Subject: Walking toy terrier, with back button and magnetic leash

Hello,

We sell toys online and want a walking terrier for children from three, for tables and smooth floors. With one finger on a button in its back, the child pushes the dog along. Its legs should walk, its head turn and nod, and its tail wag. The eyes should keep looking ahead while the head lifts and drops. It can also be led by a magnetic leash.

The head should turn at least 15° each way and nod through at least 25°. Working the button should take no more than 3 N, but it must stand a 20 N push, as must the nose. Anything a child can grip must stand the 67 N pull of 16 CFR 1500.53, and the head a twist of 0.34 N m. No magnet may ever come out. The leash must lead the dog, yet let go below 2 N.

The mouth must pick up the bone we already stock: 2 g, 7 mm thick, with a steel pin of 3 × 22 mm inside.

Parcels get thrown, and a broken ear comes back to us as a return. The dog, with its head at any height, and its leash must fit a carton measuring 150 × 90 × 85 mm inside, and survive a 1 m drop in it. Dog and leash together should weigh no more than 65 g.

We plan 200,000 a year at a factory cost of 3 dollars, assembled. The maker will be an ordinary toy factory with a tool room, sewing, electronics assembly, die casting, blow and injection moulding, and printing. It buys in springs, film, turned and headed metal, motors, magnets and fasteners.

Please send us a design we can tool up.

Kind regards,
Product manager

## Design

## What the brief comes down to

One finger must push, turn and nod the dog. The hard loads come from abuse: 67 N on head, ears, legs, tail and tag, 0.34 N m on the neck, and 20 N on button and nose. The 65 g limit and the 3 dollars settle the drive.

Positions below are distances behind the neck's centre and heights above the floor.

## Who does the walking

| Option | Result |
|---|---|
| Cell and gearmotor | About 20 g more on 51 g of dog and leash makes 71 g, over the limit; it also adds a switch, a battery door and cost |
| Rear wheels only, linked to the front legs | The heavy head still needs support in front, so the links come on top of a front roller |
| **Four crank wheels on two axles** | One wheel design serves every leg, and the hand gives the power |

Each wheel has a crank pin at 2.6 mm radius, running in a channel inside its leg. The rear axle is 15 mm below the hip, so the leg swings asin(2.6/15) = 10° each way. With 18 mm tyres, one stride is π × 18 = 57 mm. Flats on the 2 mm axles set left and right cranks opposed.

## A heavy head on a short wheelbase

The centre of mass is estimated at 6 mm behind the neck's centre. An axle under the shoulders, at 0.5, would leave 5.5 mm of lever against nosing over. I put it 3 mm ahead of the neck's centre, which gives 9 mm, or 0.5 N × 9 = 4.5 N mm. The rear wheels, 38.5 mm back, carry 9/38.5 = 23% of the weight. A 20 g steel ballast in the rump would double the lever, but brings dog and leash to 71 g.

## One button, two movements

The button sits on a lever that pitches in a cradle, and the cradle rolls in the torso.

- **Roll turns head and tail.** The cradle's front fork moves an arm on the neck's swivel: 15.4° of roll gives 20° of turn. Its rear fork wags the tail about 15° each way.
- **Pitch nods the head.** A ball on the lever's nose runs in a channel in the neck ball. 14.5° of pitch gives 15° of nod each way, 30° in all.

A plain ball in a socket would be simpler for the neck, but it is also free to tilt sideways, and the torso would have to wrap past its middle to hold it. I hang the 21 mm ball on a swivel inside it, with one axis for turning and one for nodding.

A light tension spring brings the head straight. At rest it pulls 1.2 N. At full roll it is stretched 5.2 mm at 0.32 N/mm, so 1.7 N, and resists with 17 N mm. The finger acts in the button's dish, 9.7 mm above the pivot, and needs 17/9.7 = 1.8 N plus friction. Lifting the head takes an estimated 5 N mm, or 0.7 N at the button's rim.

## Eyes that hold their gaze

Fixed eyes would tip 30° with the head. A link from the swivel to the eyes' common yoke forms a parallelogram, so they roll back as the head nods.

## Where a child's strength goes

- **Twist on the head:** the swivel's arm meets a rib in the torso with a lever of 13 mm about the axis, so with 340/13 = 26 N. The arm tapers from 5 mm at its root to 2 mm and sees about 32 MPa in bending, which acetal stands for a short load.
- **Pull on the head:** each trunnion, 3.1 mm across at its root, carries 33.5 N about 1.5 mm out, or 17 MPa.
- **Pull on the tail:** two 3 mm stubs carry it at 13 MPa.
- **Push on the button:** 20 N, 9 mm ahead of the cradle's 4.6 mm front journal, gives 180/9.56 = 19 MPa. On the rear rim, 7 mm out, the lever's 10 mm nose adds 20 × 7/10 = 14 N, which makes 32 MPa.
- **Push on the nose:** 20 N, about 53 mm ahead of the swivel's 6.6 mm upper journal, gives 1060/28.2 = 38 MPa, if the ball finds no support on the torso.

The button has a ball skirt under its dish, 14.9 mm across at its foot and wider than the opening in the back. It should keep the button in, which the 67 N pull has to prove.

## A leash that lets go

A clip holds until something breaks. Instead, a 4 mm steel peg stands 2 mm deep in a cup over a magnet in the collar. The cup's wall takes the leading force, and the shallow depth lets the peg rock out. The magnet holds an estimated 1 N. The leash lifts off and lies beside the dog in the carton.

## Materials and processes

At 200,000 a year the tools are paid off quickly, so nearly everything is injection moulded.

| Pieces | Material, process | What it asks of the shape |
|---|---|---|
| Torso, legs, hubs, neck, head, eyeballs, button, nose, mouth piece | ABS, moulded | Thin walls (1.3 mm in torso and legs, 1.2 in the head), draft; cements well |
| Wheels, cradle, lever, swivel, tail rocker, eye yoke, link, retainer | Acetal, moulded | Runs in ABS without bushes; needs pressed or trapped joints |
| Tyres, ears, tail | TPE, moulded | Bends in a drop; held by grooves, flanges and eyes |
| Collar | PVC, moulded round its magnet | Supports for the magnet in the mould |
| Leash | PP, moulded round its peg | A headed peg |
| Axles, lever pin, leash peg | C10C steel, cold headed, zinc plated | Plain round forms, flats |
| Centring spring | Stainless 304, coiled | An eye at each end |
| Name label | PET film, die cut | Flat |

Besides the steel pieces, spring and film, the factory buys in four 2 × 8 thread-forming screws, four 2.3 × 8 washer-head screws, and magnets of 8 × 5 and 5 × 3 mm. There are no cables.

## Closing it up

The torso splits down the middle, through the axes of swivel, cradle and tail, so these drop into open half bearings.

1. Build the head with its eyes, magnet, ears, collar and neck. Build the cradle with lever and button.
2. Screw the leg hubs to both torso halves from inside.
3. Lay cradle, spring, tail and head in the greased left half. Close the right half with three screws.
4. Pass the axles through and press on the wheels. Cement the legs to their hubs.

Wheels and legs then cover the screws. A child cannot open the dog, but neither can a repairer, so a faulty one is replaced.

## Check against the brief

| Target | Verdict |
|---|---|
| Head turn 15° each way, nod 25° | Met: 20° each way, 30° |
| Eyes keep looking ahead | Met by the parallelogram with its equal 5.3 mm cranks, apart from about 3° of play each way at the link |
| Carton 150 × 90 × 85 mm | Met: dog about 119 long, 51 over the legs, 76 high at most; leash about 132 long and 17 wide, so 68 side by side |
| 65 g | Met on the estimate of 51 g with leash; to be weighed |
| Button at most 3 N | To be tested; 1.8 N before friction |
| 20 N, 67 N and 0.34 N m | To be tested; the highest stress worked above is about 38 MPa, in the swivel's upper journal |
| Magnets stay in | To be tested; one is shut inside the head, the other moulded in |
| Leash leads, and lets go below 2 N | To be tested; the magnet holds an estimated 1 N |
| Picks up the bone | To be tested, and marginal |
| 1 m drop in the carton | To be tested; ears and tail are soft |
| 200,000 a year | Served by moulding and heading |
| 3 dollars | Not costed; tools, 55 pieces and assembly must be quoted before release. Served by having no motor, by plain bearings and by one wheel for all four places |

These weak spots stay open:

- **Bone:** the magnet pulls it from the floor with an estimated 0.024 N against its weight of 0.02 N. Tipping the dog forward brings the mouth closer and helps. If the trial fails, the mouth needs a stronger magnet.
- **Rugs:** belly and tag clear the floor by about 1.5 mm. If the front wheels are blocked, a level pull of about 0.1 N at the collar tips the dog onto its tag.
- **Steering:** both axles are rigid, so the child steers by finger or by lifting at the leash.
- **Rear grip:** the rear tyres are lightly loaded when the dog is led, and may slip. If they do, the rump needs ballast: up to 14 g fits the 65 g, and also helps against tipping.
- **Leash and tail:** with the head fully raised, the leash can touch the tail, and must then be turned aside in its cup.
- **Twist:** the stops are sized for the 0.34 N m asked. The American test for this age twists at 0.45 N m, so it should be tried too. It would load a swivel's arm with a 4.5 mm root to 56 MPa, close to acetal's yield. The 5 mm root brings that down to 32 × 0.45/0.34 = 42 MPa.

design.py (build123d, millimetres) builds the pieces and their assembly, and ends with product, the parts list, where each made piece names the folder of its shop programs. Its other words: bodies: what moves as one, the first standing still; joins: how the copies of a body hold; joints: a tree, each at 0 in the pose drawn; holds_by: the pair that keeps a setting, or hand, or load; loose: taken away before the rest moves; stops: copies that meet at the end of a range; loops: pins that close a linkage; followers: pushed along until they touch; rolls: how it runs on the floor; springs: their two ends; order: each copy with the way it comes from, and how far; show: about six seconds of the product at work; along: threaded on before the wire is fixed; pushed: stays until it is moved on; yearly: how many are made in a year; spec: the ratings, loads, sizes and flows of such a product; turn: leaves its place by turning; tools: tool points with their payload. Part 1 of 2:

FILE: design.py
"""Walking toy terrier: pushed by the button on its back or led by a magnetic leash."""
import functools
import math

from build123d import *


WALL, SKIN, HEAD_WALL, RIB = 1.5, 1.3, 1.2, 1.2  # the skin is that of torso and legs
PLAY, FIT = 0.25, 0.2  # the play of running pieces, and of the journals that carry head, button, tail and legs
DRAFT, SKIN_DRAFT = 0.7, 2.5
SCREW_D, SCREW_L = 2, 8  # thread-forming screws
PILOT, BOSS_D, SCREW_CLEAR, SCREW_WELL = 1.6, 4.2, 2.3, 4.4
MAGNET_COVER = 1
SLIP, TIGHT, LEAD_IN = 0.2, 0.06, 0.3  # play of a cemented seat; interference and chamfer of a pressed peg
DOWEL_D, DOWEL_L, DOWEL_BOSS = 1.4, 1.8, 3.6  # moulded locating pins
TORSO_SCREWS = ((-4.9, 14.2), (27.6, 27.3), (44.3, 19.8))  # driven from the right side before wheels and legs cover them
TORSO_DOWELS = ((16, 4.2), (42, 38.6))

# Running gear: one turn of a wheel is one stride. Sizes across the dog are counted from its middle.
TYRE_D, TYRE_BORE, TYRE_W = 18, 14.6, 2.4
HIPS = ((0.5, 24), (35.5, 24))
AXLES = ((-3, TYRE_D / 2), (35.5, TYRE_D / 2))  # the front one stands ahead of its shoulders, to carry the head
AXLE_D, AXLE_L, AXLE_FLATS, FLAT_L = 2, 26.4, 1.5, 3.5  # the wheels bottom on its ends, and its flats set their cranks opposed
END_FLOAT, CHAMFER, TYRE_STRETCH = 0.5, 0.2, 0.4
WELL_FLOOR, WELL_D = 9.2, 19.2
WHEEL_IN, WHEEL_W, WHEEL_D = 9.9, 4, 16.2
CRANK_R, CRANK_PIN = 2.6, 2.4
# Each leg is cemented onto a hub, which a washer-head screw holds from inside the torso.
HIP_ROOT, HIP_INSIDE, HIP_PAD, LEG_IN = 7, 13.1, 15.3, 15.4
PAD_D, HUB_JOURNAL, LEG_BOSS = 11, 4.6, 8.6
HUB_FLANGE, HUB_SPIGOT = (9.2, 1.4), (6, 5.4)  # diameter, and how far each reaches into the leg
HIP_SCREW_D, HIP_WASHER, HIP_PILOT = 2.3, 6.5, 1.8
HUB_END = HIP_INSIDE - FIT / 2 - LEG_IN

# Neck: a ball that nods on a swivel, whose axis leans forward.
NECK_Z, BALL_D, BALL_GAP = 29, 21, 0.7  # the plays of swivel and trunnions take up 0.4 of the gap
LEAN, TURN, NOD = 15, 20, 15  # degrees; the head turns and nods so far each way
SHANK, SWIVEL_FOOT, SWIVEL_COLLAR = (6.6, 4), 4.6, 0.9  # the shank's depth is the upper journal's diameter
TRUNNION_D, TRUNNION_L, HUB_W = 3, 12, 6.4
SWIVEL_SADDLES, SADDLE_T, SWIVEL_ARM_AT = (12.4, 23.2), 2, 19.5  # down the swivel from the ball's centre
SWIVEL_ARM, KNOB_D = 16, 4
TURN_STOP = (11, 5.75)  # the rib that the arm meets: along the arm, and out from the middle

# Button: it sits on a lever, which pitches in a cradle that rolls.
BUTTON_D, BUTTON_TOP, BUTTON_EDGE, BUTTON_UNDER, BUTTON_WAIST = 15, 11.2, 8.7, 8.3, 7  # heights over the pivot
BUTTON_DISH, BUTTON_RIM, BUTTON_TILT = 1.5, 0.7, 13.5
BUTTON_SLOT, BUTTON_SLOT_AT = (2, 0.6, 0.6), 10  # the small slot in each flank: length, height, depth
SKIRT_R, SKIRT_T, SKIRT_FOOT, SKIRT_GAP = 7.7, 1.1, 2, 0.4  # a ball under the dish closes the back's opening, and is too wide to come out of it
SKIRT_NOTCH, BUTTON_SEAT, STEM = (5.6, 4.4), 3.6, (3, 3, 4)
BUTTON_REACH, LEVER_ARM, NOSE_LEAD = 19, 10, 0.9  # pivot to neck, pivot to the lever's nose, degrees that the turned neck takes up
LEVER_KNOB, LEVER_W, LEVER_HUB = 3.2, 4, 5.2
PIN_D, PIN_L, KNURL_HOLE = 2, 7.2, 1.95
CRADLE_W, CRADLE_BLOCK, CRADLE_LEG, ROLL_STOP = PIN_L, 5.6, 4, 11  # the leg meets a rib so far under the pivot
CRADLE_SADDLES, CRADLE_JOURNALS = (9, 22.5), (4.6, 3)  # so far behind the pivot, and their diameters
HOOK_R, HOOK_W, SPRING_POST_Z = 17.6, 1.4, 4.2  # the spring hangs under the front saddle
SPRING_D, SPRING_WIRE, SPRING_COILS, SPRING_FREE = 2.8, 0.3, 14, 4.5  # 1.2 N at rest, 0.9 N mm for each degree of roll: it brings the head straight
SPRING_EYES = (2.6, 1.3)  # from the middles of post and hook to its coils

# Tail: moulded over its rocker, through three eyes in the blade.
TAIL_AT, TAIL_RISE, TAIL_ROOT, TAIL_HOLE = (46.6, 29.1), 45, 4.6, 3.2
TAIL_ARM, TAIL_ARM_DIP, STUB_D, STUB_AT, STUB_SADDLE = 10.2, 28, 3, 3.4, 1.8
BLADE, BLADE_EYES, BLADE_EYE = (4.6, 3), (9, 13, 17), (5.2, 2.5)  # the eyes' places along the tail; the width round them and their diameter

# Head. Its own sizes run across (x), up the seam (y) and forward from the seam (z).
SEAM_TILT, SEAM_AT, STEM_RISE = 25, 20.5, 20
SPIGOT, SPIGOT_BORE = (8.8, 6.6, 2.5), (6.2, 5.4, 0.4)  # width, roof over the stem's axis, corner
SPIGOT_END, SHOULDER_AT, HEAD_SEAT, NAPE_FLOOR = 5.2, 8.6, 12, 14  # along the stem from the ball's centre
HEAD_DOWELS = ((-18.8, 13), (18.8, 13))
EYE_X, EYE_Y, EYE_Z, EYE_D = 7.5, 19, 10.9, 13
EYE_OPENING, GAZE = 10.6, (0.43, 0.44, 0.79)
EYE_FLAT, EYE_PEG = 3.8, (2.6, 1.8, 3)
YOKE_D, YOKE_SEAT, RETAINER_T, RETAINER_SCREW = 3, (1.7, 3.4), 2.9, (-1.8, 12.2)  # the screw stands beside the link's way
EYE_CRANK, CRANK_BACK, LINK_AT, LINK_W = 5.3, 20, 1.2, 1.5  # a parallelogram keeps the gaze as the head nods
NOSE_Y, NOSE_Z = 15.2, 25.2
TONGUE, TONGUE_Y, TONGUE_TIP, JAW_R, JAW_Z = (5.6, 2), 8.6, 26.1, 7, 18.7
# The mouth's magnet lies face down in the chin. It goes in from inside the head, and mouth piece and eye retainer shut it in.
MOUTH_MAGNET, MOUTH_MAGNET_AT, POCKET_TOP = (8, 5), Vector(0, 1.4, 16.8), 10
EAR_AT, EAR_SPLAY = (15, 29.1), 40
EAR_BEND, EAR_LEAN, EAR_RIM = 0.6, 0.39, 1.3
EAR_FLANGE = (1.2, 4.4)  # its lip all round, and its thickness
EAR_PIN_D, EAR_PINS = 2, ((-4.6, -4.8), (4.6, -4.8))  # they run from the rear head through the flange into the face

# Collar with its bone tag
COLLAR_D, COLLAR_W = 21, 3.2
LEASH_MAGNET, MAGNET_AT, CUP_DEPTH = (5, 3), 9.2, 2  # the magnet holds the leash's peg with 1 N, in a cup so shallow that it rocks out on overload
LEASH_SEAT = MAGNET_AT + LEASH_MAGNET[1] + MAGNET_COVER
TAG_DROP, TAG_AHEAD, TAG_T, TAG_STRAP = 29.2, 4.4, 2.6, 8
TAG_LOBES, TAG_LOBE_R, TAG_WAIST = (12.4, 4), 2.9, 6.2
LABEL_EDGE, LABEL_T, LABEL_SUNK = 1.1, 0.15, 0.3
STRAP_BENDS = (-COLLAR_D / 2 - 3, TAG_WAIST / 2 - TAG_DROP + 1.4)

# Leash
STRAP_W, STRAP_T, STRAP_CROWN, STRAP_BOW = 6.8, 3, 0.45, 550  # it is bowed to this radius
STITCH_IN, STITCH_PITCH = 2, 3
REEL_AT, REEL_D, REEL_W, REEL_DISH = 111.5, 14, 7.6, 1.2
LOOP_BAR, LOOP_REACH, LOOP_W = 4, 12.2, 13
TIP_D, FOOT_D, TIP_L, LEASH_RISE = 7.8, 7, 6, 53.5  # the tip's foot lies on the cup's rim and holds the wand up
SLUG_D, SLUG_TOP, SLUG_HEAD = 4, 7, (5, 1, 0.3)  # the head's diameter, height and corner
LEASH_SWING = 20  # how far it is turned in its cup


def toward(angle, length=1.0):
    return Vector(length * math.cos(math.radians(angle)), length * math.sin(math.radians(angle)))


NECK_AT = Vector(0, NECK_Z)
BUTTON_AT = NECK_AT + toward(LEAN, BUTTON_REACH)
SWIVEL_KNOB = toward(LEAN - 90, SWIVEL_ARM_AT) + toward(LEAN, SWIVEL_ARM)
LEVER_SWING = math.degrees(math.asin(BUTTON_REACH * toward(NOD).Y / LEVER_ARM)) - NOD
LEVER_NOSE = toward(180 + LEAN - LEVER_SWING + BUTTON_TILT + NOSE_LEAD, LEVER_ARM)
SPRING_HOOK = Vector(CRADLE_SADDLES[0], -HOOK_R)
SPRING_POST = Vector(BUTTON_AT.X + SPRING_HOOK.X, SPRING_POST_Z)
COLLAR_MAGNET = Pos(0, MAGNET_AT, COLLAR_W / 2) * Rot(-90, 0, 0)
CRANK_WAYS = [Vector(axle) - Vector(hip) for hip, axle in zip(HIPS, AXLES)]
CRANK_LINES = [math.degrees(math.atan2(way.Y, way.X)) for way in CRANK_WAYS]
STRIDES = [math.degrees(math.atan2(CRANK_R, way.length)) for way in CRANK_WAYS]
TAIL_KNOB = toward(180 + TAIL_ARM_DIP, TAIL_ARM)
EYE_AXIS = toward(180 + SEAM_TILT, SEAM_AT + EYE_Z) + toward(90 + SEAM_TILT, EYE_Y)

SIDE = Location(Plane.XZ)
STEM_END = Plane((0, 0, 0), (0, 0, 1), toward(180 - STEM_RISE))
SEAM = Plane(toward(180 + SEAM_TILT, SEAM_AT), (0, 0, 1), toward(180 + SEAM_TILT))
EYE_CUT = Plane((EYE_FLAT - EYE_X, 0, 0), z_dir=(1, 0, -0.05))
SPIGOT_FLOOR = Plane(STEM_END.from_local_coords((0, -SPIGOT[1], HEAD_SEAT)), z_dir=toward(90 + SEAM_TILT + SKIN_DRAFT))  # it draws with the head's shell
TO_HEAD = SEAM.location.inverse()


def mass(at, size, full=2.0, blend=3.0, turn=0.0, lean=0.0, up=1):
    """A rounded mass of these half sizes (full: 2 an ellipsoid, 6 nearly a box). Below its middle it runs straight to the parting, so it draws along z."""
    (x0, y0, z0), (a, b, c), (co, si, _) = at, size, toward(turn)

    def gap(x, y, z):
        p, q = abs((x - x0) * co + (y - y0) * si) / a, abs((y - y0) * co - (x - x0) * si) / b
        r = max(up * (z - z0), 0) / max(c - lean * (y - y0), 1)
        k = (p ** full + q ** full + r ** full) ** (1 / full) + 1e-9
        return (k - 1) / (math.hypot((p / k) ** (full - 1) / a, (q / k) ** (full - 1) / b, (r / k) ** (full - 1) / c) + 1e-9)
    return gap, blend, up


def lock(root, tip, blend=1.0):
    """A tapered lock of fur between two balls (x, y, z, radius), drawn down to the parting like a mass."""
    (x0, y0, z0, r0), (dx, dy, dz, dr) = root, [t - r for r, t in zip(root, tip)]

    def gap(x, y, z):
        x, y, z = x - x0, y - y0, z - z0
        steps = ((x * dx + y * dy + z * dz) / (dx * dx + dy * dy + dz * dz), (x * dx + y * dy) / (dx * dx + dy * dy))
        return min(math.hypot(x - t * dx, y - t * dy, max(z - t * dz, 0)) - r0 - t * dr for t in (min(max(s, 0), 1) for s in steps))
    return gap, blend, 1


def relief(strokes, x, y):
    """The height of fur strokes and creases (x0, y0, x1, y1, half width, height); each is fullest a little past its middle."""
    high = 0
    for x0, y0, x1, y1, width, height in strokes:
        dx, dy = x1 - x0, y1 - y0
        t = ((x - x0) * dx + (y - y0) * dy) / (dx * dx + dy * dy)
        if 0 < t < 1:
            off = math.hypot(x - x0 - t * dx, y - y0 - t * dy) / width
            high += height * math.sin(math.pi * t ** 1.4) * max(1 - off * off, 0) ** 2
    return high


def sections(masses, spine, count, wall=0.0, fur=(), rise=(0, 0), side=1):
    """Sections over the blended masses, fanned out along a spine (start, bend, end) that lies inside them. They run a little past the parting."""
    def outside(x, y, z):
        d = 99
        for gap, blend, up in masses:
            g = gap(x, y, z)
            d = up * (min(up * d, up * g) - max(blend - abs(d - g), 0) ** 2 / (4 * blend))
        return d + wall + side * z * math.radians(SKIN_DRAFT)

    def point(u, v):
        fan = complex(u * math.sqrt(1 - 0.42 * v * v), v * math.sqrt(1 - 0.42 * u * u))
        t, tilt = (1 + fan.real) / 2, math.radians(102) * abs(fan)
        foot = a * (1 - t) ** 2 + 2 * b * t * (1 - t) + c * t * t + 1j * rise[0] * math.cos(tilt)
        way = fan / abs(fan) * (c - a) / abs(c - a) * math.sin(tilt)
        spot = lambda s: (foot.real + s * way.real, foot.imag + s * way.imag, side * (rise[1] + s) * math.cos(tilt))
        far, high = 0, outside(*spot(0))
        while high < 0:
            near, low, far = far, high, far + max(-high, 1)
            high = outside(*spot(far))
        for _ in range(9):
            s = near - low * (far - near) / (high - low)
            if abs(d := outside(*spot(s))) < 0.003:
                break
            near, low, far, high = (s, d, far, high) if d < 0 else (near, low, s, d)
        return spot(s)

    (a, b, c), (n, m) = (complex(*p) for p in spine), count
    rows = [[point(2 * i / (n - 1) - 1, 2 * j / (m - 1) - 1) for j in range(m)] for i in range(n)]
    for ease in (0.25, 0.25, -0.25, -0.25):
        rows = [[r[0], *([q + ease * (p - 2 * q + s) for p, q, s in zip(*three)] for three in zip(r, r[1:], r[2:])), r[-1]] for r in zip(*rows)]
    return [[(x, y, z + relief(fur, x, y)) for x, y, z in row] for row in rows]


def body(masses, spine, count, side=1, **more):
    """The solid under a loft through those sections, standing on z = 0. With wall: the room inside it."""
    skin = Shell.make_loft([Wire([Edge.make_spline(row, parameters=list(range(len(row))))]) for row in sections(masses, spine, count, side=side, **more)])
    block = Solid.make_box(200, 200, 60, Plane((-100, -100, 30 * side - 30)))
    return min(block.split(skin.face(), Keep.ALL).solids(), key=lambda s: len(s.faces()))


def tuft(root, tip):
    """One lock of fur as a solid of its own."""
    return body([lock(root, tip)], (root[:2], [(a + b) / 2 for a, b in zip(root[:2], tip)], tip[:2]), (16, 12))


def post(at, d, start, end, draft=DRAFT):
    """A round boss or core pin along z: d across at start, growing with the draft toward end."""
    x, y = tuple(at)[:2]
    return Solid.make_cone(d / 2, d / 2 + abs(end - start) * math.tan(math.radians(draft)), abs(end - start), Plane((x, y, start), x_dir=toward(50), z_dir=(0, 0, end - start)))


def rod(start, end, d, end_d=None):
    plane, length = Plane(start, z_dir=Vector(end) - Vector(start)), (Vector(end) - Vector(start)).length
    return Solid.make_cone(d / 2, end_d / 2, length, plane) if end_d else Solid.make_cylinder(d / 2, length, plane)


def rib(at, turn, size, start, end, draft=DRAFT):
    """A straight rib or core blade along z: size at start, growing with the draft toward end."""
    grow = 2 * abs(end - start) * math.tan(math.radians(draft))
    ends = [Wire.make_rect(size[0] + more, size[1] + more, Plane((*tuple(at)[:2], z), toward(turn), (0, 0, 1))) for z, more in ((start, 0), (end, grow))]
    return Solid.make_loft(ends, ruled=True)


def bore(at, d, mouth, floor):
    """A blind round seat along z, with a lead-in at its mouth."""
    inward = math.copysign(1, floor - mouth)
    return post(at, d, floor, mouth) + post(at, d - 0.2, mouth + inward * (LEAD_IN + 0.1), mouth - inward, 45)


# Skins. Torso: x along the dog, y up, z outward. Legs: about their pivots. Tail: about its rocker.
TORSO = [mass((25, 23, 0), (24, 16.2, 14.4), 2.6), mass((20, 11.75, 0), (24, 10.15, 14.6), 6),  # barrel, belly
         mass((1, 12.5, 0), (10, 9.8, 13.5), 2.7, 2), mass((12.2, 25.8, 0), (11.7, 13.9, 13.6), 2.5),  # chest, withers
         mass((39, 27, 0), (13.5, 14.8, 14), 2.3, 2), mass((1.5, 22.5, 0), (5.6, 6.2, 14.6), 3, 1.5)]  # rump, shoulder
TORSO_SPINE = ((1, 15), (20, 24), (40, 25))
TORSO_FUR = [(11.5, 24, 11, 13, 1.2, 0.25), (14, 25, 14.5, 15, 1.2, 0.3), (17, 25, 17, 16, 1.2, 0.25), (13, 15, 11.5, 3, 1.3, 0.4),
             (16.5, 16, 15, 3, 1.3, 0.4), (20, 17, 18.5, 3, 1.3, 0.4), (23, 18, 21.5, 4, 1.2, 0.3)]
FRONT_LEG = [mass((1.3, -0.7, 0), (7.8, 8, 8.6), 2.2), mass((-0.4, -11, 0), (7, 10, 8.8), 2.5, 2),  # shoulder, forearm
             mass((-0.5, -17.6, 0), (5.8, 4.4, 10), 4, 2), mass((-4.3, -16.6, 0), (8.4, 4.7, 10), 2.8, 4)]  # heel, paw
FRONT_SPINE = ((1, 0), (1, -12), (-5, -17.5))
FRONT_FUR = [(-0.5, 0, 1, -8.5, 1.8, 0.8), (-5, -3, -5, -12, 1.4, 0.6), (1, -10, 3, -17, 1.5, 0.4), (-7.5, -12, -8.5, -23, 1, -0.7), (-10.5, -12, -11.3, -23, 0.9, -1)]
REAR_LEG = [mass((0.2, 1.7, 0), (11.8, 10.8, 9), 2.2), mass((2.2, -8.3, 0), (9, 8, 7.8), 2.2, 2),  # thigh, shin
            mass((7.5, -13.8, 0), (7.3, 7.6, 8.4), 2.2), mass((0.4, -17.3, 0), (9.6, 5.1, 10), 2.6, 2)]  # hock, paw
REAR_SPINE = ((0, 4), (4.5, -8), (-0.5, -17.5))
REAR_FUR = [(-9.3, 0, -8.8, -8, 1.4, 0.7), (-8.5, -3, -4.5, -11, 1.6, 0.8), (-4.5, -4, -0.5, -11, 1.4, 0.5), (-3, -14, -3.5, -24, 1, -0.7), (-6.8, -13, -7.3, -23, 0.9, -1)]
TAIL = [lock((2.9, 2.7, 0, 3.9), (12.4, 12.3, 0, 3.9)), mass((14.1, 17.2, 0), (6.8, 9, 3.6), 2.2, turn=-20),  # root, brush, then three tufts
        lock((10.5, 19.9, 0, 3.5), (5.9, 29.7, 0, 2), 2), lock((13.2, 20.9, 0, 3.6), (9.9, 30.5, 0, 3), 1.5), lock((17.9, 17.9, 0, 2.8), (14.9, 28.3, 0, 1.6), 1.5)]
TAIL_SPINE = ((4, 4), (17, 15), (11, 26))
TAIL_FUR = [(10.4, 16, 17.4, 25, 1.1, -0.45), (8, 5, 19, 17, 1.1, -0.45), (17, 19, 13.2, 30.4, 1, -0.45), (9, 9, 16.4, 16, 1.1, -0.35), (10.2, 22, 7.5, 31.4, 1, -0.35)]
SKULL = [mass((0, 17.5, 0), (21.6, 17, 18.8), 2.17, lean=0.35), mass((0, 10, 0), (21, 9.8, 20.3), 3),  # skull, cheeks
         mass((0, 5, 17.5), (15, 10.5, 10.6), 2.6), mass((0, 14.3, 14), (5.2, 5, 12.6), 3.3)]  # moustache, bridge
FORELOCK = [*(lock((s * 4.6, 32.8, 1, 3.3), (s * 4.9, 32.2, 6.2, 1.4), 0.4) for s in (-1, 1)), lock((0, 35.4, 0, 3.2), (0, 33.6, 6, 3.1), 0.4), lock((0, 33.6, 6, 3.1), (0, 31, 10.4, 1.7), 0.4)]
NAPE = [mass((0, 14, 13), (25.3, 27.5, 30), blend=2, up=-1)]  # a bowl that rounds the head off from behind
HEAD_SPINE, MUZZLE_RISE = ((-5, 16), (0, 16), (5, 16)), (-3, 10)
BEARD = [(0, 1.5), (1.8, 2.5), (6.6, 5.6), (9.8, 5), (12.2, 5.4), (14.4, 6.2), (17, 7), (19, 6.8), (20.5, 6), (24, 5.6)]  # the notches of its lower edge
BEARD_FUR = [(s * (x - 1.5), y + 7, s * x, y - 2, 0.9, -0.7) for x, y in BEARD[3:8] for s in (-1, 1)]
MOUSTACHE_FUR = [(s * 8, 17, s * 15.5, 6, 1.6, -0.6) for s in (-1, 1)]  # the crease that parts it from the cheek
CHIN_TUFTS = [((s * 1.7, 4.4, 1.9, 1.9), (s * 1.2, 1.5, 2.6, 1)) for s in (-1, 1)]
EYE_HOLLOWS = [(s * 1, 28, s * 18, 14, 7, -0.8) for s in (-1, 1)]
THROAT = [BEARD[0], (4.2, 2), *BEARD[2:]]  # the same behind the seam
HEAD_FLOOR = [(x, y + HEAD_WALL) for x, y in (BEARD[0], *BEARD[2:])]
THROAT_FLOOR = [(0, 3.1), (3, 3.3), (5.8, 7.2), *HEAD_FLOOR[2:]]
CROWN = [lock((0, 34.2, 0, 3.6), (0, 32.6, 5, 3), 2)]  # the forelock is cored to this
# Ear rows: height over the skull, inner edge, outer edge, thickness, depth of the scoop
EAR = [(-3, -6.1, 6.1, 5.4, 0), (-1.3, -6.1, 6.1, 5.4, 0), (0.6, -6.5, 6.8, 5.9, 0.5), (2.5, -7.4, 6.9, 6.7, 2), (5, -8, 6.4, 7.1, 3.2), (7.5, -8.2, 5, 6.9, 3),
       (10, -8, 3, 6.2, 1.7), (12, -7.7, 0.8, 5.1, 0.2), (13.7, -7.2, -1.8, 3.8, 0), (14.7, -6.5, -3.6, 2.4, 0), (15, -5.7, -4.7, 1.1, 0)]
EAR_TUFTS = [((-1.9, 0.6, 2.2, 1.8), (-1.2, 5.2, 0.4, 0.6)), ((1.3, 0.6, 2.3, 1.7), (1.9, 3.9, 1.2, 0.6))]  # locks of fur at the foot of the scoop


@functools.cache
def torso_skins():
    return body(TORSO, TORSO_SPINE, (84, 48), fur=TORSO_FUR), body(TORSO, TORSO_SPINE, (44, 30), wall=SKIN)


def torso_openings(more=0.0):
    """Where neck, button and tail come out."""
    tail_way = Plane((*TAIL_AT, 0), (0, 0, 1), toward(TAIL_RISE))
    return [Solid.make_sphere(BALL_D / 2 + BALL_GAP + more, Plane(NECK_AT, toward(130), (0, 0, 1))),
            Solid.make_sphere(SKIRT_R + SKIRT_GAP + more, Plane(BUTTON_AT, (0, -1, 0), (0, 0, 1))),
            Solid.extrude(Face(Wire([Edge.make_ellipse(6 + more, 4.7 + more, tail_way.offset(TAIL_HOLE - more))])), tail_way.z_dir * 6)]


def journals():
    """Start, end and diameter of the bores that the torso's halves close round swivel, cradle and tail rocker."""
    down, stub = toward(LEAN - 90), toward(TAIL_RISE + 90, STUB_AT + STUB_SADDLE / 2 + 0.3)
    return [*((NECK_AT + down * (at - 1.6), NECK_AT + down * (at + 1.6), d + FIT) for at, d in zip(SWIVEL_SADDLES, (SHANK[0], SWIVEL_FOOT))),
            *((BUTTON_AT + (at - 1, 0), BUTTON_AT + (at + 1, 0), d + FIT) for at, d in zip(CRADLE_SADDLES, CRADLE_JOURNALS)),
            (Vector(TAIL_AT) - stub, Vector(TAIL_AT) + stub, STUB_D + FIT)]


def torso_half(screwed_from):
    outer, inner = torso_skins()
    on_swivel = lambda down, back=0: NECK_AT + toward(LEAN - 90, down) + toward(LEAN, back)
    upper, lower = SWIVEL_SADDLES
    roll_stop = ROLL_STOP * math.tan(math.radians(ROLL)) + CRADLE_LEG / 2 / toward(ROLL).X + 0.03
    with BuildPart() as fittings:
        add([post(at, 4.4, 6, WELL_FLOOR) for at in AXLES])
        add([rib(on_swivel(upper, -0.7), LEAN, (14.4, SADDLE_T), -1, 16, 0.55), rib(on_swivel(lower), LEAN, (9.4, SADDLE_T), -1, 16, 0.55)])
        add(rib(on_swivel((upper + lower) / 2), LEAN - 90, (lower - upper, RIB), SHANK[0] / 2 + SWIVEL_COLLAR + 0.4, 16, 0.55))  # this web props both saddles against a pull on the head
        add([rib(BUTTON_AT + (at, 8.5 - high / 2), 90, (high, WALL), -1, 16, 0.55) for at, high in zip(CRADLE_SADDLES, (15, 13))])
        add([rib(Vector(TAIL_AT) + toward(TAIL_RISE + 90, s * STUB_AT) + toward(TAIL_RISE), TAIL_RISE, (8.6, STUB_SADDLE), -1, 16, 0.55) for s in (-1, 1)])
        boss = SCREW_WELL + 2.2 if screwed_from else BOSS_D
        add([*(post(at, boss, -1, 16) for at in TORSO_SCREWS), rib(Vector(TORSO_SCREWS[0]) - (2.5, 0), 0, (5, 0.7 * boss), -1, 16, 0.55)])
        add([post(at, DOWEL_BOSS, -1, 16) for at in TORSO_DOWELS])
        add(post(SPRING_POST, DOWEL_BOSS, 0.6, 16))  # the spring hooks on a dowel between the two posts
        add(rib(BUTTON_AT + (2.6, WALL / 2 - ROLL_STOP), 0, (4, WALL), roll_stop, 16, 0.55))
        add(rib(on_swivel(SWIVEL_ARM_AT, TURN_STOP[0]), LEAN - 90, (5, 1.8), TURN_STOP[1], 16, 0.55))
    with BuildPart() as room:
        add(inner)
        add([post(at, WELL_D + 2 * RIB - 1, WELL_FLOOR - RIB - 0.1, 16, 18) for at in AXLES], mode=Mode.SUBTRACT)
        add(fittings.part, mode=Mode.SUBTRACT)
    with BuildPart() as half:
        add(outer)
        add([post(at, PAD_D, HIP_PAD, HIP_ROOT, 1.5) for at in HIPS])
        add(room.part, mode=Mode.SUBTRACT)
        cuts = [*torso_openings(), *(rod(*journal) for journal in journals())]
        cuts += [post(at, WELL_D, WELL_FLOOR, 17, 1.5) for at in AXLES] + [post(at, AXLE_D + PLAY, 5, WELL_FLOOR + 1, 0.01) for at in AXLES]
        cuts += [post(at, HIP_WASHER + 0.7, HIP_INSIDE, HIP_ROOT - 0.5) for at in HIPS] + [post(at, HUB_JOURNAL + FIT, HIP_INSIDE - 1, 17, 0.01) for at in HIPS]
        if screwed_from:
            cuts += [post(at, SCREW_WELL, WALL, 17) for at in TORSO_SCREWS] + [post(at, SCREW_CLEAR, -1, 2, 0.01) for at in TORSO_SCREWS]
            cuts += [post(at, DOWEL_D + SLIP, DOWEL_L + 0.5, -1) for at in (*TORSO_DOWELS, SPRING_POST)]
        else:
            cuts += [post(at, PILOT - 0.1, WELL_FLOOR - 1.4, -1) for at in TORSO_SCREWS]
        add(cuts, mode=Mode.SUBTRACT)
        if not screwed_from:
            add([post(at, DOWEL_D, -DOWEL_L, 1) for at in (*TORSO_DOWELS, SPRING_POST)])
    return half.part


def make_left_torso():
    return torso_half(False)


def make_right_torso():
    return mirror(torso_half(True), Plane.XY)


@functools.cache
def leg(rear):
    """A leg, cored from its inner face, with the socket for its hub and the channel for the crank pin."""
    masses, spine, fur = (REAR_LEG, REAR_SPINE, REAR_FUR) if rear else (FRONT_LEG, FRONT_SPINE, FRONT_FUR)
    axle, line = CRANK_WAYS[rear], CRANK_LINES[rear]
    with BuildPart() as room:
        add(body(masses, spine, (36, 28), wall=SKIN))
        ribs = [rib(axle + toward(line, 3) + toward(line + 90, s * (CRANK_PIN / 2 + 0.65)), line, (15, 1), -1, 12, 0.55) for s in (-1, 1)]
        ribs += [rib(axle + toward(line + 90, s * (CRANK_PIN / 2 + 8.6)), line + 90, (16, 1), -1, 12, 0.55) for s in (-1, 1)]  # they prop the channel where the crank stops the leg
        add([post((0, 0), LEG_BOSS, HUB_FLANGE[1], 12), *ribs], mode=Mode.SUBTRACT)
    with BuildPart() as piece:
        add(body(masses, spine, (66, 54), fur=fur))
        add(room.part, mode=Mode.SUBTRACT)
        add([bore((0, 0), HUB_SPIGOT[0] + SLIP / 2, HUB_FLANGE[1], HUB_SPIGOT[1] + 0.1), post((0, 0), HIP_SCREW_D + 0.4, HUB_END + SCREW_L + 0.6, HUB_FLANGE[1])], mode=Mode.SUBTRACT)
    return piece.part


def make_leg_hub():
    """A leg's journal, thrust flange and spigot; z = 0 is the leg's inner face."""
    (flange, thick), (spigot, top), pilot = HUB_FLANGE, HUB_SPIGOT, HIP_PILOT / 2
    with BuildPart() as hub:
        with BuildSketch(Plane.XZ):
            Polygon((pilot + LEAD_IN, HUB_END), (HUB_JOURNAL / 2 - CHAMFER, HUB_END), (HUB_JOURNAL / 2, HUB_END + CHAMFER), (HUB_JOURNAL / 2, 0), (flange / 2, 0), (flange / 2, thick),
                    (spigot / 2 + 0.05, thick), (spigot / 2, top - LEAD_IN), (spigot / 2 - LEAD_IN, top), (pilot, top), (pilot, HUB_END + LEAD_IN), align=None)
        revolve(axis=Axis.Z)
    return hub.part


def make_left_front_leg():
    return leg(False)


def make_right_front_leg():
    return mirror(leg(False), Plane.XY)


def make_left_rear_leg():
    return leg(True)


def make_right_rear_leg():
    return mirror(leg(True), Plane.XY)


def make_wheel():
    """Crank wheel; z = 0 is its inner face."""
    rim, groove, lip = WHEEL_D / 2, TYRE_BORE / 2, (WHEEL_W - TYRE_W) / 2
    hub_end, deck = WELL_FLOOR + END_FLOAT / 2 - WHEEL_IN, LEG_IN - WHEEL_IN - 0.4
    with BuildPart() as wheel:
        with BuildSketch(Plane.XZ):
            Polygon((0, deck), (0, hub_end + AXLE_D / 2 + CHAMFER), (AXLE_D / 2 + CHAMFER, hub_end),
                    (2.1, hub_end), (2.2, WHEEL_W - RIB), (groove - 1.2, WHEEL_W - RIB), (groove - 1.1, 0), (rim, 0), (rim, lip), (groove, lip), (groove, WHEEL_W - lip),
                    (rim, WHEEL_W - lip), (rim, WHEEL_W), (4.8, WHEEL_W), (4.2, deck), align=None)
        revolve(axis=Axis.Z)
        with BuildSketch(Plane.XY.offset(hub_end)):
            Circle((AXLE_D - TIGHT) / 2)
            Rectangle(AXLE_FLATS - TIGHT, AXLE_D, mode=Mode.INTERSECT)
        extrude(amount=AXLE_L / 2 - WHEEL_IN - hub_end, mode=Mode.SUBTRACT)
        add(post((CRANK_R, 0), CRANK_PIN, deck + 2.8, deck - 0.5, 0.5))
        chamfer(wheel.edges().sort_by(Axis.Z)[-1], LEAD_IN)
    return wheel.part


def make_tyre():
    with BuildPart() as tyre:
        Cylinder(TYRE_D / 2, TYRE_W)
        fillet(tyre.edges().filter_by(GeomType.CIRCLE), 0.6)
        Cylinder((TYRE_BORE - TYRE_STRETCH) / 2, TYRE_W, mode=Mode.SUBTRACT)
    return tyre.part


def make_axle():
    with BuildPart() as axle:
        Cylinder(AXLE_D / 2, AXLE_L)
        chamfer(axle.edges().filter_by(GeomType.CIRCLE), CHAMFER)
        with Locations((0, 0, -AXLE_L / 2), (0, 0, AXLE_L / 2)), GridLocations(AXLE_FLATS + 1, 0, 2, 1):
            Box(1, AXLE_D, 2 * FLAT_L, mode=Mode.SUBTRACT)
    return axle.part


def make_swivel():
    """Carries the neck ball on its trunnions; y is its axis."""
    crank = toward(90 - LEAN - CRANK_BACK)
    arm, (deep, thick), (upper, lower), clear = Vector(0, -SWIVEL_ARM_AT), SHANK, SWIVEL_SADDLES, SADDLE_T / 2 + FIT / 2 + 0.03
    with BuildPart() as swivel:
        with BuildSketch():  # the shank's flat faces are the nod's stops
            for side in ([(2, 0), (deep / 2, -6), (deep / 2, clear - upper)], [(deep / 2, -clear - upper - RIB), (SWIVEL_FOOT / 2, clear + RIB - lower)]):
                Polygon(*side[::-1], *((-x, y) for x, y in side), align=None)
        extrude(amount=thick / 2, both=True)
        add([rod((0, clear - upper, 0), (0, -clear - upper, 0), deep), rod((0, clear - lower, 0), (0, -clear - lower - 0.2, 0), SWIVEL_FOOT)])
        add([rod((0, face, 0), (0, face + way * RIB, 0), d + 2 * SWIVEL_COLLAR) for face, way, d in ((-clear - upper, -1, deep), (clear - lower, 1, SWIVEL_FOOT))])
        Cylinder(TRUNNION_D / 2 + 1, HUB_W)
        add([post((0, 0), TRUNNION_D + 0.05, s * TRUNNION_L / 2, 0, 0.55) for s in (-1, 1)])
        with BuildSketch():
            with Locations(Location(crank * (BALL_D / 4), 90 - LEAN - CRANK_BACK)):
                SlotOverall(BALL_D / 2 - 0.2, 2.4)
            with Locations(crank * EYE_CRANK):
                Circle(1.5)
        extrude(amount=LINK_AT - 0.2, both=True)
        add(post(crank * EYE_CRANK, PIN_D, LINK_AT + LINK_W + 0.8, 0, 0.5))
        add(rod(arm, arm + (SWIVEL_ARM, 0), SWIVEL_FOOT + 0.4, 2))  # its root is as thick as the lower saddle leaves room for
        with Locations(arm + (SWIVEL_ARM, 0)):
            Sphere(KNOB_D / 2, rotation=(0, 90, 0))
    return swivel.part


def hood(size, start, end, more=0.0):
    """The head's spigot, or its bore, along the neck's stem: it keys collar and neck."""
    wide, high, corner = size
    with BuildPart() as taper:
        with BuildSketch(STEM_END.offset(start)):
            with Locations((0, high - 10)):
                RectangleRounded(wide + 2 * more, 20 + 2 * more, corner)
        extrude(amount=end - start, taper=1)
        split(bisect_by=SPIGOT_FLOOR.offset(-more))
    return taper.solid()


def neck_openings(more=0.0):
    """The slots for the swivel's rib and shank, the channel for the lever's nose, and the socket for the head."""
    tools = []
    for first, width, deep in ((90 - CRANK_BACK, 2.4 + 2 * PLAY, LINK_AT + 0.05), (LEAN - 90, SHANK[0], SHANK[1] / 2 + PLAY)):  # the shank's slot is the nod's stop
        last, half = first + 2 * NOD, width / 2 + 0.03 + more
        corners = [toward(first, 6) + toward(first - 90, half), toward(first, 12) + toward(first - 90, half), toward(last, 12) + toward(last + 90, half), toward(last, 6) + toward(last + 90, half)]
        tools.append(Solid.extrude(Face(Wire.make_polygon([c - (0, 0, 1) for c in corners])), (0, 0, deep + 1 + more)))
    tools.append(rib(toward(LEAN + NOD, 9), LEAN + NOD, (6, LEVER_KNOB + PLAY + 2 * more), 5.7 + more, -1, 0.55))
    return [*tools, hood(SPIGOT, HEAD_SEAT, SPIGOT_END - 1.2, SLIP / 2 + more)]


def neck_half(with_dowels):
    dowels, leaning = (toward(-3, 8.2), toward(-130, 8.2)), STEM_END.z_dir + (0, 0, math.radians(DRAFT))
    with BuildPart() as room:
        Sphere(BALL_D / 2 - WALL, rotation=(0, 0, 45))
        split(bisect_by=Plane(STEM_END.z_dir * SPIGOT_END, z_dir=leaning), keep=Keep.BOTTOM)
        add([post((0, 0), TRUNNION_D + 2.6, HUB_W / 2 + 0.15, 11), rib(toward(LEAN + NOD, 9.2), LEAN + NOD, (4, 5.6), -1, 9), *(post(at, DOWEL_BOSS, -1, 9) for at in dowels)], mode=Mode.SUBTRACT)
    with BuildPart() as half:
        Sphere(BALL_D / 2, rotation=(0, 0, 45))
        add(rod(STEM_END.z_dir * 6, STEM_END.z_dir * (SHOULDER_AT + 1), 15.8))
        split(bisect_by=Plane(STEM_END.z_dir * SHOULDER_AT, z_dir=leaning), keep=Keep.BOTTOM)
        add(room.part, mode=Mode.SUBTRACT)
        split(bisect_by=Plane.XY)
        for tool in (*neck_openings(), post((0, 0), TRUNNION_D + 0.2, BALL_D / 2 - WALL, 2, 0.55)):
            add(tool, mode=Mode.SUBTRACT)
        if with_dowels:
            add([post(at, DOWEL_D, -DOWEL_L, 0.5) for at in dowels])
        else:
            add([post(at, DOWEL_D + SLIP, DOWEL_L + 0.3, -1) for at in dowels], mode=Mode.SUBTRACT)
    return half.part


def make_left_neck():
    return neck_half(True)


def make_right_neck():
    return mirror(neck_half(False), Plane.XY)


def cradle_gaps():
    """The clevis for the lever, and the forks for the knobs of swivel and tail rocker: centre, size and width of each."""
    neck_fork = NECK_AT + SWIVEL_KNOB - BUTTON_AT + (-0.5, -0.6)
    tail_fork = Vector(TAIL_AT) + TAIL_KNOB - BUTTON_AT + (0, -0.3)
    return [(Vector(0, 0), (LEVER_HUB + 0.8, LEVER_HUB + 0.6), LEVER_W + FIT), (neck_fork, (3.6, 6.8), KNOB_D + FIT), (tail_fork, (3, 6), KNOB_D + FIT)]


def make_cradle():
    """Rolls about x with the button, and turns neck and tail by its two forks."""
    _, *forks = cradle_gaps()
    (front, rear), (big, small), clear = CRADLE_SADDLES, CRADLE_JOURNALS, WALL / 2 + FIT / 2 + 0.03
    base, (neck_top, tail_top) = CRADLE_BLOCK, (at + (0, size[1] / 2) for at, size, _ in forks)
    with BuildPart() as cradle:
        with BuildSketch():
            Circle(LEVER_HUB / 2 + 0.1)
            Polygon((0, -2.4), (base, -2.4), (base, 2.4), (0, 2.4), align=None)
        extrude(amount=CRADLE_W / 2, both=True)
        Sphere(SKIRT_R - SKIRT_T - SKIRT_GAP, rotation=(0, 0, 180), mode=Mode.INTERSECT)  # room for the skirt
        add([rod((base - 1, 0, 0), (rear - clear, 0, 0), big), rod((base, 0, 0), (rear + WALL / 2, 0, 0), small), rod((front + clear, 0, 0), (front + clear + RIB, 0, 0), big + 1.6)])
        with BuildSketch():
            Polygon((3.2, 0), (3.2, -3.4), (1.6, -7), neck_top + (-1.5, 0.6), neck_top + (1.5, 0.6), (4.7, -7), (base, -3.4), (base, 0), align=None)
            Polygon((tail_top.X - 1.2, 0), tail_top + (-1.2, 0.6), tail_top + (1.2, 0.6), (tail_top.X + 1.2, 0), align=None)
        extrude(amount=CRADLE_LEG / 2, both=True)
        with BuildSketch():
            for at, size, _ in forks:
                with Locations(at + (0, 0.8)):
                    RectangleRounded(size[0], size[1] + 1.6, 0.8)
        extrude(amount=KNOB_D / 2 + 1.8, both=True)
        with BuildSketch():  # the open hook that takes the spring's eye
            x, y, _ = SPRING_HOOK
            Polygon((3, y + 7.5), (3, y + 4), (x - 1, y - HOOK_W / 2), (x + 1, y - HOOK_W / 2), (x + 2.4, y + 1.6), (x + 1.3, y + 2.2), (x + 0.4, y + HOOK_W / 2), (x - 0.4, y + HOOK_W / 2), align=None)
        extrude(amount=HOOK_W / 2, both=True)
        for at, size, width in cradle_gaps():
            with Locations(at - (0, 0.5)):
                Box(size[0] + 0.2, size[1] + 1, width, mode=Mode.SUBTRACT)
        Cylinder(KNURL_HOLE / 2, CRADLE_W, mode=Mode.SUBTRACT)
    return cradle.part


def make_lever():
    """Rocks in the cradle, with the button pressed on its stem; its nose nods the head."""
    up = LEVER_NOSE.normalized().rotate(Axis.Z, -90)
    with BuildPart() as lever:
        with BuildSketch():
            Circle(LEVER_HUB / 2)
            Rectangle(STEM[0], BUTTON_SEAT, align=(Align.CENTER, Align.MIN))
        extrude(amount=LEVER_W / 2, both=True)
        with BuildSketch(Plane.XZ.offset(-BUTTON_SEAT)):
            Rectangle(*STEM[:2])
        extrude(amount=-STEM[2])
        chamfer(lever.edges().group_by(Axis.Y)[-1], LEAD_IN)
        with BuildSketch():
            Polygon(up * 2.3, LEVER_NOSE + up * 0.55, LEVER_NOSE - up * 0.55, up * -2.3, align=None)
        extrude(amount=1.2, both=True)
        with Locations(LEVER_NOSE):
            Sphere(LEVER_KNOB / 2, rotation=(0, 90, 0))
        Cylinder((PIN_D + FIT) / 2, LEVER_W, mode=Mode.SUBTRACT)
    return lever.part


def skirt_notch(more=0.0):
    """Lets the button's skirt pass over the cradle."""
    wide, high = SKIRT_NOTCH
    return Solid.make_box(SKIRT_R - 3.2 + more, wide + 2 * more, high + more, Plane((3.7, -wide / 2 - more, 0)))


def make_button():
    """The finger dish, on a ball skirt that fills the back's opening; z = 0 is the lever's pivot."""
    r, inner, (long, high, deep) = BUTTON_D / 2, SKIRT_R - SKIRT_T, BUTTON_SLOT
    on_ball = lambda radius, z: (math.sqrt(radius * radius - z * z), z)
    with BuildPart() as button:
        with BuildSketch(Plane.XZ) as half:
            with BuildLine():
                Polyline((0, BUTTON_TOP - BUTTON_DISH), (0, BUTTON_SEAT), (3.2, BUTTON_SEAT), on_ball(inner, inner - 0.9))
                RadiusArc(on_ball(inner, inner - 0.9), on_ball(inner, SKIRT_FOOT), inner)
                Line(on_ball(inner, SKIRT_FOOT), on_ball(SKIRT_R, SKIRT_FOOT))
                RadiusArc(on_ball(SKIRT_R, BUTTON_WAIST), on_ball(SKIRT_R, SKIRT_FOOT), SKIRT_R)
                FilletPolyline(on_ball(SKIRT_R, BUTTON_WAIST), (3.3, BUTTON_UNDER), (r - 0.15, BUTTON_EDGE), (r, BUTTON_TOP), radius=0.9)
                Line((r, BUTTON_TOP), (r - 2 * BUTTON_RIM, BUTTON_TOP))
                TangentArc((0, BUTTON_TOP - BUTTON_DISH), (r - 2 * BUTTON_RIM, BUTTON_TOP), tangent=(1, 0))
            make_face()
            fillet(half.vertices().group_by(Axis.Y)[-1], BUTTON_RIM)
        revolve(axis=Axis.Z)
        add(skirt_notch(), mode=Mode.SUBTRACT)
        with Locations((0, 0, BUTTON_SEAT)):
            Box(STEM[0] - TIGHT, STEM[1] - TIGHT, STEM[2] + 0.2, align=(Align.CENTER, Align.CENTER, Align.MIN), mode=Mode.SUBTRACT)
        with Locations((0, r, BUTTON_SLOT_AT), (0, -r, BUTTON_SLOT_AT)):
            Box(long, 2 * deep, high, mode=Mode.SUBTRACT)
    return button.part


def make_tail_rocker():
    """Stubs, knob, and the blade that the tail is moulded over."""
    stub, along = toward(TAIL_RISE + 90), toward(TAIL_RISE)
    shoulder, end = STUB_AT - STUB_SADDLE / 2 - 0.15, STUB_AT + STUB_SADDLE / 2 + 0.1
    with BuildPart() as rocker:
        add([rod(stub * -end, stub * end, STUB_D), rod(stub * -shoulder, stub * shoulder, STUB_D + 1.4), rod((0, 0, 0), TAIL_KNOB, 3.2, 2)])
        with BuildSketch():
            Rectangle(BLADE_EYES[0], BLADE[0], TAIL_RISE, align=(Align.MIN, Align.CENTER))
            SlotCenterPoint(along * BLADE_EYES[1], along * BLADE_EYES[2], BLADE_EYE[0])
            with Locations([along * at for at in BLADE_EYES]):
                Circle(BLADE_EYE[1] / 2, mode=Mode.SUBTRACT)
        extrude(amount=BLADE[1] / 2, both=True)
        with Locations(TAIL_KNOB):
            Sphere(KNOB_D / 2, rotation=(0, 90, 0))
    return rocker.part


def make_tail():
    with BuildPart() as tail:
        add(body(TAIL, TAIL_SPINE, (70, 40), fur=TAIL_FUR))
        mirror(about=Plane.XY)
        split(bisect_by=Plane(toward(TAIL_RISE, TAIL_ROOT), z_dir=toward(TAIL_RISE)))
        add(make_tail_rocker(), mode=Mode.SUBTRACT)
    return tail.part


def underside(points, side, sag=0.0):
    """All that lies below a line across the head, drawn out from the seam with draft."""
    line = [(-x, y) for x, y in points[:0:-1]] + points
    with BuildSketch() as below:
        with BuildLine():
            for a, b in zip(line, line[1:]):
                SagittaArc(a, b, -sag * math.dist(a, b)) if sag else Line(a, b)
            Polyline(line[-1], (line[-1][0], -20), (line[0][0], -20), line[0])
        make_face()
    way = Vector(0, math.radians(SKIN_DRAFT) * 0.6, side)
    return Solid.extrude(below.face().translate(-way), way * 36)


def eye_openings():
    """The sockets that the eyeballs roll in, and their bevelled lids."""
    centre, gaze, r = Vector(EYE_X, EYE_Y, EYE_Z), Vector(GAZE).normalized(), EYE_D / 2 + PLAY
    rim = centre + gaze * (math.sqrt(r * r - (EYE_OPENING / 2) ** 2) - 0.3)
    with BuildPart() as socket:
        with Locations(centre):
            Sphere(r, 0, align=None)
            Cylinder(r, 7, align=(Align.CENTER, Align.CENTER, Align.MAX))
        split(bisect_by=Plane.YZ.offset(EYE_FLAT - PLAY))
    lid = rod(rim, rim + gaze * 4, EYE_OPENING - 0.5, EYE_OPENING + 7)
    return [[tool, tool.mirror(Plane.YZ)] for tool in (socket.solid(), lid)]


def ear_place(side):
    return Pos(side * EAR_AT[0], EAR_AT[1]) * Rot(0, 0, -side * EAR_SPLAY)


def ear_seats(way):
    """The ledge over each ear's flange and the bosses of its pins, drawn from the seam to the wall."""
    ledge = rib((0, EAR[0][0] + 2.2), 0, (2 * (EAR[0][2] + EAR_FLANGE[0]) + 1, 3.9), -way, way * 16)
    return [shape.moved(ear_place(s)) for s in (-1, 1) for shape in (ledge, *(post(at, EAR_PIN_D + 2.2, -way, way * 16) for at in EAR_PINS))]


def trough(half, low, high, corner=0.0):
    """A block on the floor of the chin, round about the mouth's magnet in front and drawn from behind the seam."""
    z = MOUTH_MAGNET_AT.Z
    with BuildPart() as block:
        with BuildSketch(Plane.XZ):
            with BuildLine():
                nose = CenterArc((0, 0), half, 1, 178)
                Polyline(nose @ 1, (-half - 0.35, -z - 1), (half + 0.35, -z - 1), nose @ 0)
            make_face()
        extrude(amount=low - high)
        if corner:
            fillet(block.edges().group_by(Axis.Y)[0].group_by(Axis.Z)[1:], corner)
    return block.solid().rotate(Axis.X, -1).translate((0, low, z))


def chin():
    """It holds the mouth's magnet, behind the beard."""
    return trough(MOUTH_MAGNET[0] / 2 + SLIP / 2 + HEAD_WALL, MOUTH_MAGNET_AT.Y - MAGNET_COVER - 0.1, POCKET_TOP - 3, 1.3)


def tongue_window():
    with BuildPart() as window:
        with BuildSketch(Plane((0, TONGUE_Y, TONGUE_TIP))):
            SlotOverall(TONGUE[0] + SLIP, TONGUE[1] + SLIP)
        extrude(amount=-8, taper=-DRAFT)
    return window.solid()

def make_face_shell():
    sockets, lids = eye_openings()
    pocket = MOUTH_MAGNET[0] / 2 + SLIP / 2
    with BuildPart() as mouth:
        with BuildSketch(Plane.XY.offset(JAW_Z + 1.3)):
            with BuildLine():
                Spline((-7, 0), (-6.2, 5.5), (-4.1, 9.1), (0, 10.4), (4.1, 9.1), (6.2, 5.5), (7, 0))
                Line((7, 0), (-7, 0))
            make_face()
        extrude(amount=14, dir=(0, 0.02, 1))
        with Locations((0, TONGUE_Y + 0.5, JAW_Z)):
            Sphere(JAW_R, rotation=(90, 0, 0), mode=Mode.SUBTRACT)  # the lower jaw stays
    with BuildPart() as fittings:
        add(ear_seats(1))
        add([post((s * EYE_X, EYE_Y), EYE_D + 2 * PLAY + 0.25, 17, -2, 0.3) for s in (-1, 1)], mode=Mode.SUBTRACT)  # the eyeballs' way in
        add(underside(HEAD_FLOOR, 1, 0.13))
        add([post((0, 4.5), 14.8, JAW_Z + 0.2, 30), post((0, NOSE_Y), 5, NOSE_Z - 3.4, 30), post(RETAINER_SCREW, BOSS_D, EYE_Z, 30)])
        add([rib((s * (pocket + 0.5), POCKET_TOP - 3.4), 90, (6, 1.6), EYE_Z + 0.1, 25) for s in (-1, 1)])  # they guide the mouth piece
        add([rib((s * sum(YOKE_SEAT) / 2, EYE_Y - 0.3), 90, (6.2, YOKE_SEAT[1] - YOKE_SEAT[0]), EYE_Z, 25) for s in (-1, 1)])
        add([post(at, DOWEL_BOSS, -1, 20) for at in HEAD_DOWELS])
    with BuildPart() as room:
        add(body(SKULL + CROWN + NAPE, HEAD_SPINE, (44, 40), wall=HEAD_WALL, fur=EYE_HOLLOWS, rise=MUZZLE_RISE))
        add(fittings.part, mode=Mode.SUBTRACT)
    with BuildPart() as face:
        add(body(SKULL + FORELOCK + NAPE, HEAD_SPINE, (92, 80), fur=BEARD_FUR + MOUSTACHE_FUR + EYE_HOLLOWS, rise=MUZZLE_RISE))
        add([underside(BEARD, 1, 0.16), mouth.part], mode=Mode.SUBTRACT)
        add(chin().split(Plane.XY))
        for ends in CHIN_TUFTS:
            add(tuft(*ends).translate((0, 0, MOUTH_MAGNET_AT.Z + 2.8)))
        add(room.part, mode=Mode.SUBTRACT)
        seats = [trough(pocket, MOUTH_MAGNET_AT.Y - 0.08, POCKET_TOP), tongue_window(), post((0, NOSE_Y + 0.6), 7.6, NOSE_Z, NOSE_Z + 3, 35),
                 rib((0, NOSE_Y - 0.4), 0, (2.4 + SLIP, 1.6 + SLIP), NOSE_Z - 2.4, NOSE_Z + 1), *(ear_flange(0.1).moved(ear_place(s)) for s in (-1, 1))]
        holes = [rod((-EYE_FLAT, EYE_Y, EYE_Z), (EYE_FLAT, EYE_Y, EYE_Z), YOKE_D + PLAY), post(RETAINER_SCREW, PILOT - 0.1, EYE_Z + 8, EYE_Z - 1),
                 *(post(at, DOWEL_D + SLIP, DOWEL_L + 0.5, -1) for at in HEAD_DOWELS),
                 *(post(at, EAR_PIN_D + SLIP, 6.5, 0).moved(ear_place(s)) for s in (-1, 1) for at in EAR_PINS)]
        for tool in (*sockets, *lids, *seats, *holes):
            add(tool, mode=Mode.SUBTRACT)
    return face.part


def ear_section(row):
    """Round behind, flat in front with a rounded rim and a scoop."""
    high, inner, outer, thick, scoop = row
    rim, points = min(EAR_RIM, thick * 0.4), []
    for k in range(24):
        across, deep, _ = toward(15 * k + 7.5)
        front = rim * abs(deep) ** 0.5 - scoop * max(1 - (across / 0.76) ** 2, 0) ** 1.2
        points.append(((inner + outer) / 2 + across * (outer - inner) / 2, high, (front if deep > 0 else deep * (thick - rim)) - EAR_RIM - 0.05 - EAR_LEAN * max(high - EAR_BEND, 0)))
    return Wire([Edge.make_spline(points[18:] + points[:18], periodic=True, parameters=list(range(25)))])


def ear_root(more, front, top, down, spread):
    """The outline of the ear's root, grown by more, and drawn from top down."""
    _, inner, outer, thick, _ = EAR[0]
    with BuildSketch(Plane.XZ.offset(-top)) as root:
        with BuildLine():
            back = EllipticalCenterArc((0, -EAR_RIM - 0.05), outer + more, thick - EAR_RIM + more, 180, arc_size=180)
            Polyline(back @ 0, (inner - more - spread * front, front), (outer + more + spread * front, front), back @ 1)
        make_face()
    return Solid.extrude(root.sketch.face(), (0, -down, 0))


def ear_flange(more=0.0):
    """The flange round the ear's root that the head's shells trap."""
    lip, thick = EAR_FLANGE
    return ear_root(lip + more, lip + more, EAR[0][0] + 0.1 + more, thick + 2 * more, -0.03)


def ear_notch(more=0.1):
    return ear_root(more, 2, 3, 8, 0.03)


@functools.cache
def make_left_ear():
    with BuildPart() as ear:
        add(Solid.make_loft([ear_section(row) for row in EAR]))
        add(ear_flange())
        for ends in EAR_TUFTS:
            add(tuft(*ends).translate((0, 0, 0.8 - EAR[0][3])))
        add([post(at, EAR_PIN_D + SLIP, -2 * EAR[0][3], 2, 0.3) for at in EAR_PINS], mode=Mode.SUBTRACT)
    return ear.part


def make_right_ear():
    return mirror(make_left_ear(), Plane.YZ)


def make_rear_head():
    seat = Plane(TO_HEAD * STEM_END.location).offset(HEAD_SEAT)
    with BuildPart() as throat:
        add(underside(THROAT, -1, 0.16))
        add(chin().mirror(Plane.XY), mode=Mode.SUBTRACT)
    with BuildPart() as room:
        add(body(SKULL + CROWN + NAPE, HEAD_SPINE, (40, 36), wall=HEAD_WALL, side=-1))
        split(bisect_by=seat.offset(NAPE_FLOOR - HEAD_SEAT))
        add([underside(THROAT_FLOOR, -1, 0.13), *(post(at, DOWEL_BOSS, 1, -15) for at in HEAD_DOWELS), *ear_seats(-1)], mode=Mode.SUBTRACT)
    with BuildPart() as shell:
        add(body(SKULL + FORELOCK + NAPE, HEAD_SPINE, (64, 56), side=-1))
        add(throat.part, mode=Mode.SUBTRACT)
        split(bisect_by=seat)
        add(room.part, mode=Mode.SUBTRACT)
        add(hood(SPIGOT, HEAD_SEAT + 1, SPIGOT_END).moved(TO_HEAD))
        add(hood(SPIGOT_BORE, NAPE_FLOOR + 0.3, SPIGOT_END - 1).moved(TO_HEAD), mode=Mode.SUBTRACT)
        for tool in (ear_notch(), ear_flange(0.1)):
            add([tool.moved(ear_place(s)) for s in (-1, 1)], mode=Mode.SUBTRACT)
        add([post(at, DOWEL_D, DOWEL_L, -0.5) for at in HEAD_DOWELS])
        add([post(at, EAR_PIN_D, EAR_FLANGE[0] + DOWEL_L + 0.4, -6.4, 0.55).moved(ear_place(s)) for s in (-1, 1) for at in EAR_PINS])
    return shell.part


def make_nose():
    with BuildPart() as nose:
        add(body([mass((0, 0.6, 0.6), (3.7, 2.1, 2.5), 2.1), mass((0, -0.5, 0.4), (1.9, 2, 2.4), blend=1.2)], ((-1, 0.3), (0, 0.3), (1, 0.3)), (20, 20)))
        add(rib((0, -0.4), 0, (2.4, 1.6), -2.2, 0.5))
    return nose.part


def make_mouth_piece():
    """The tongue, which comes through the jaw from inside. Its heel and web, which shut the magnet in."""
    (d, high), (_, low, z), back = MOUTH_MAGNET, MOUTH_MAGNET_AT, EYE_Z + 0.1
    under = low + high + 0.15
    with BuildPart() as mouth:
        with BuildSketch(Plane((0, TONGUE_Y, back))):
            SlotOverall(TONGUE[0] + 0.3, TONGUE[1] + 0.3)
        extrude(amount=TONGUE_TIP - back, taper=0.55)
        fillet(mouth.edges().group_by(Axis.Z)[-1], TONGUE[1] / 2 - 0.1)
        with BuildSketch(Plane.XY.offset(back)):
            with Locations((0, (low + POCKET_TOP) / 2 - 0.1)):
                RectangleRounded(d + 0.25, POCKET_TOP - low - 0.1, 0.4)
        extrude(amount=WALL)
        add([rib((0, (under + TONGUE_Y) / 2), 0, (WALL, TONGUE_Y - under), z + 2.5, back + 0.5, 0.55), rib((0, low + 3), 0, (WALL + 1, 5), z - d / 2 - 0.15, back + 0.5)])
    return mouth.part


def make_eyeball():
    """A cup, cut away on its -x side toward the bridge. It is pressed on its peg, and the face keeps it there."""
    with BuildPart() as eye:
        Sphere(EYE_D / 2, 0, align=None)
        Sphere(EYE_D / 2 - RIB, mode=Mode.SUBTRACT)
        add(post((0, 0), 5, YOKE_D / 2 + 0.2, EYE_D / 2 - RIB + 0.3))
        split(bisect_by=EYE_CUT)
        with Locations((0, 0, YOKE_D / 2 + 0.2)):
            Box(EYE_PEG[0] - TIGHT, EYE_PEG[1] - TIGHT, EYE_PEG[2] + 0.2, align=(Align.CENTER, Align.CENTER, Align.MIN), mode=Mode.SUBTRACT)
    return eye.part


def make_eye_yoke():
    """Turns about x; the eyeballs sit on its pegs."""
    with BuildPart() as yoke:
        add([rod((-EYE_X, 0, 0), (EYE_X, 0, 0), YOKE_D), rod((0.15 - YOKE_SEAT[0], 0, 0), (YOKE_SEAT[0] - 0.15, 0, 0), YOKE_D + 1.2)])
        with Locations((-EYE_X, 0, 0), (EYE_X, 0, 0)):
            Box(3.6, YOKE_D + 0.4, YOKE_D + 0.4)
        with Locations((0, 0, YOKE_D / 2 + 0.2)), GridLocations(2 * EYE_X, 0, 2, 1):
            Box(*EYE_PEG, align=(Align.CENTER, Align.CENTER, Align.MIN))
        chamfer(yoke.edges().group_by(Axis.Z)[-1], LEAD_IN)
        with BuildSketch(Plane.YZ):
            SlotCenterPoint((EYE_CRANK / 2, 0), (EYE_CRANK, 0), 2.8)
        extrude(amount=LINK_AT - 0.2, both=True)
        add(rod((0, EYE_CRANK, 0), (LINK_AT + LINK_W + 0.8, EYE_CRANK, 0), PIN_D))
    return yoke.part


def make_eye_link():
    with BuildPart() as link:
        with BuildSketch():
            Rectangle(EYE_AXIS.length, 1.7, align=(Align.MIN, Align.CENTER))
            with Locations((0, 0), (EYE_AXIS.length, 0)):
                Circle(2.1)
                Circle((PIN_D + PLAY) / 2, mode=Mode.SUBTRACT)
        extrude(amount=LINK_W)
    return link.part


def make_eye_retainer():
    """Closes the yoke's two seats, and backs the mouth piece; the yoke's axis is its x."""
    screw, foot = Vector(RETAINER_SCREW) - (0, EYE_Y), POCKET_TOP - 1.3 - EYE_Y
    with BuildPart() as retainer:
        for s in (-1, 1):
            add(rod((s * YOKE_SEAT[0], 0, 0), (s * YOKE_SEAT[1], 0, 0), 2 * RETAINER_T))
        split(bisect_by=Plane.XY, keep=Keep.BOTTOM)
        with BuildSketch() as plate:
            Rectangle(2 * YOKE_SEAT[1], -foot, align=(Align.CENTER, Align.MAX))
            fillet(plate.vertices().group_by(Axis.Y)[0], 1)
            Rectangle(2 * YOKE_SEAT[0], YOKE_D + 1.2 + 2 * PLAY, mode=Mode.SUBTRACT)
            with Locations(screw):
                Circle(BOSS_D / 2 + 0.1)
                Circle(SCREW_CLEAR / 2, mode=Mode.SUBTRACT)
        extrude(amount=-RETAINER_T)
        add(yoke_way(), mode=Mode.SUBTRACT)
    return retainer.part


def yoke_way(more=0.0):
    """The retainer's half bores, with a lead-in on their upper lips."""
    r = (YOKE_D + PLAY) / 2 + more
    with BuildPart() as way:
        with BuildSketch(Plane.YZ):
            with BuildLine():
                arc = CenterArc((0, 0), r, 180, 145)
                Polyline(arc @ 1, arc @ 1 + toward(55, 2), (-r, 1), arc @ 0)
            make_face()
        extrude(amount=YOKE_SEAT[1] + SLIP / 2, both=True)
    return way.solid()
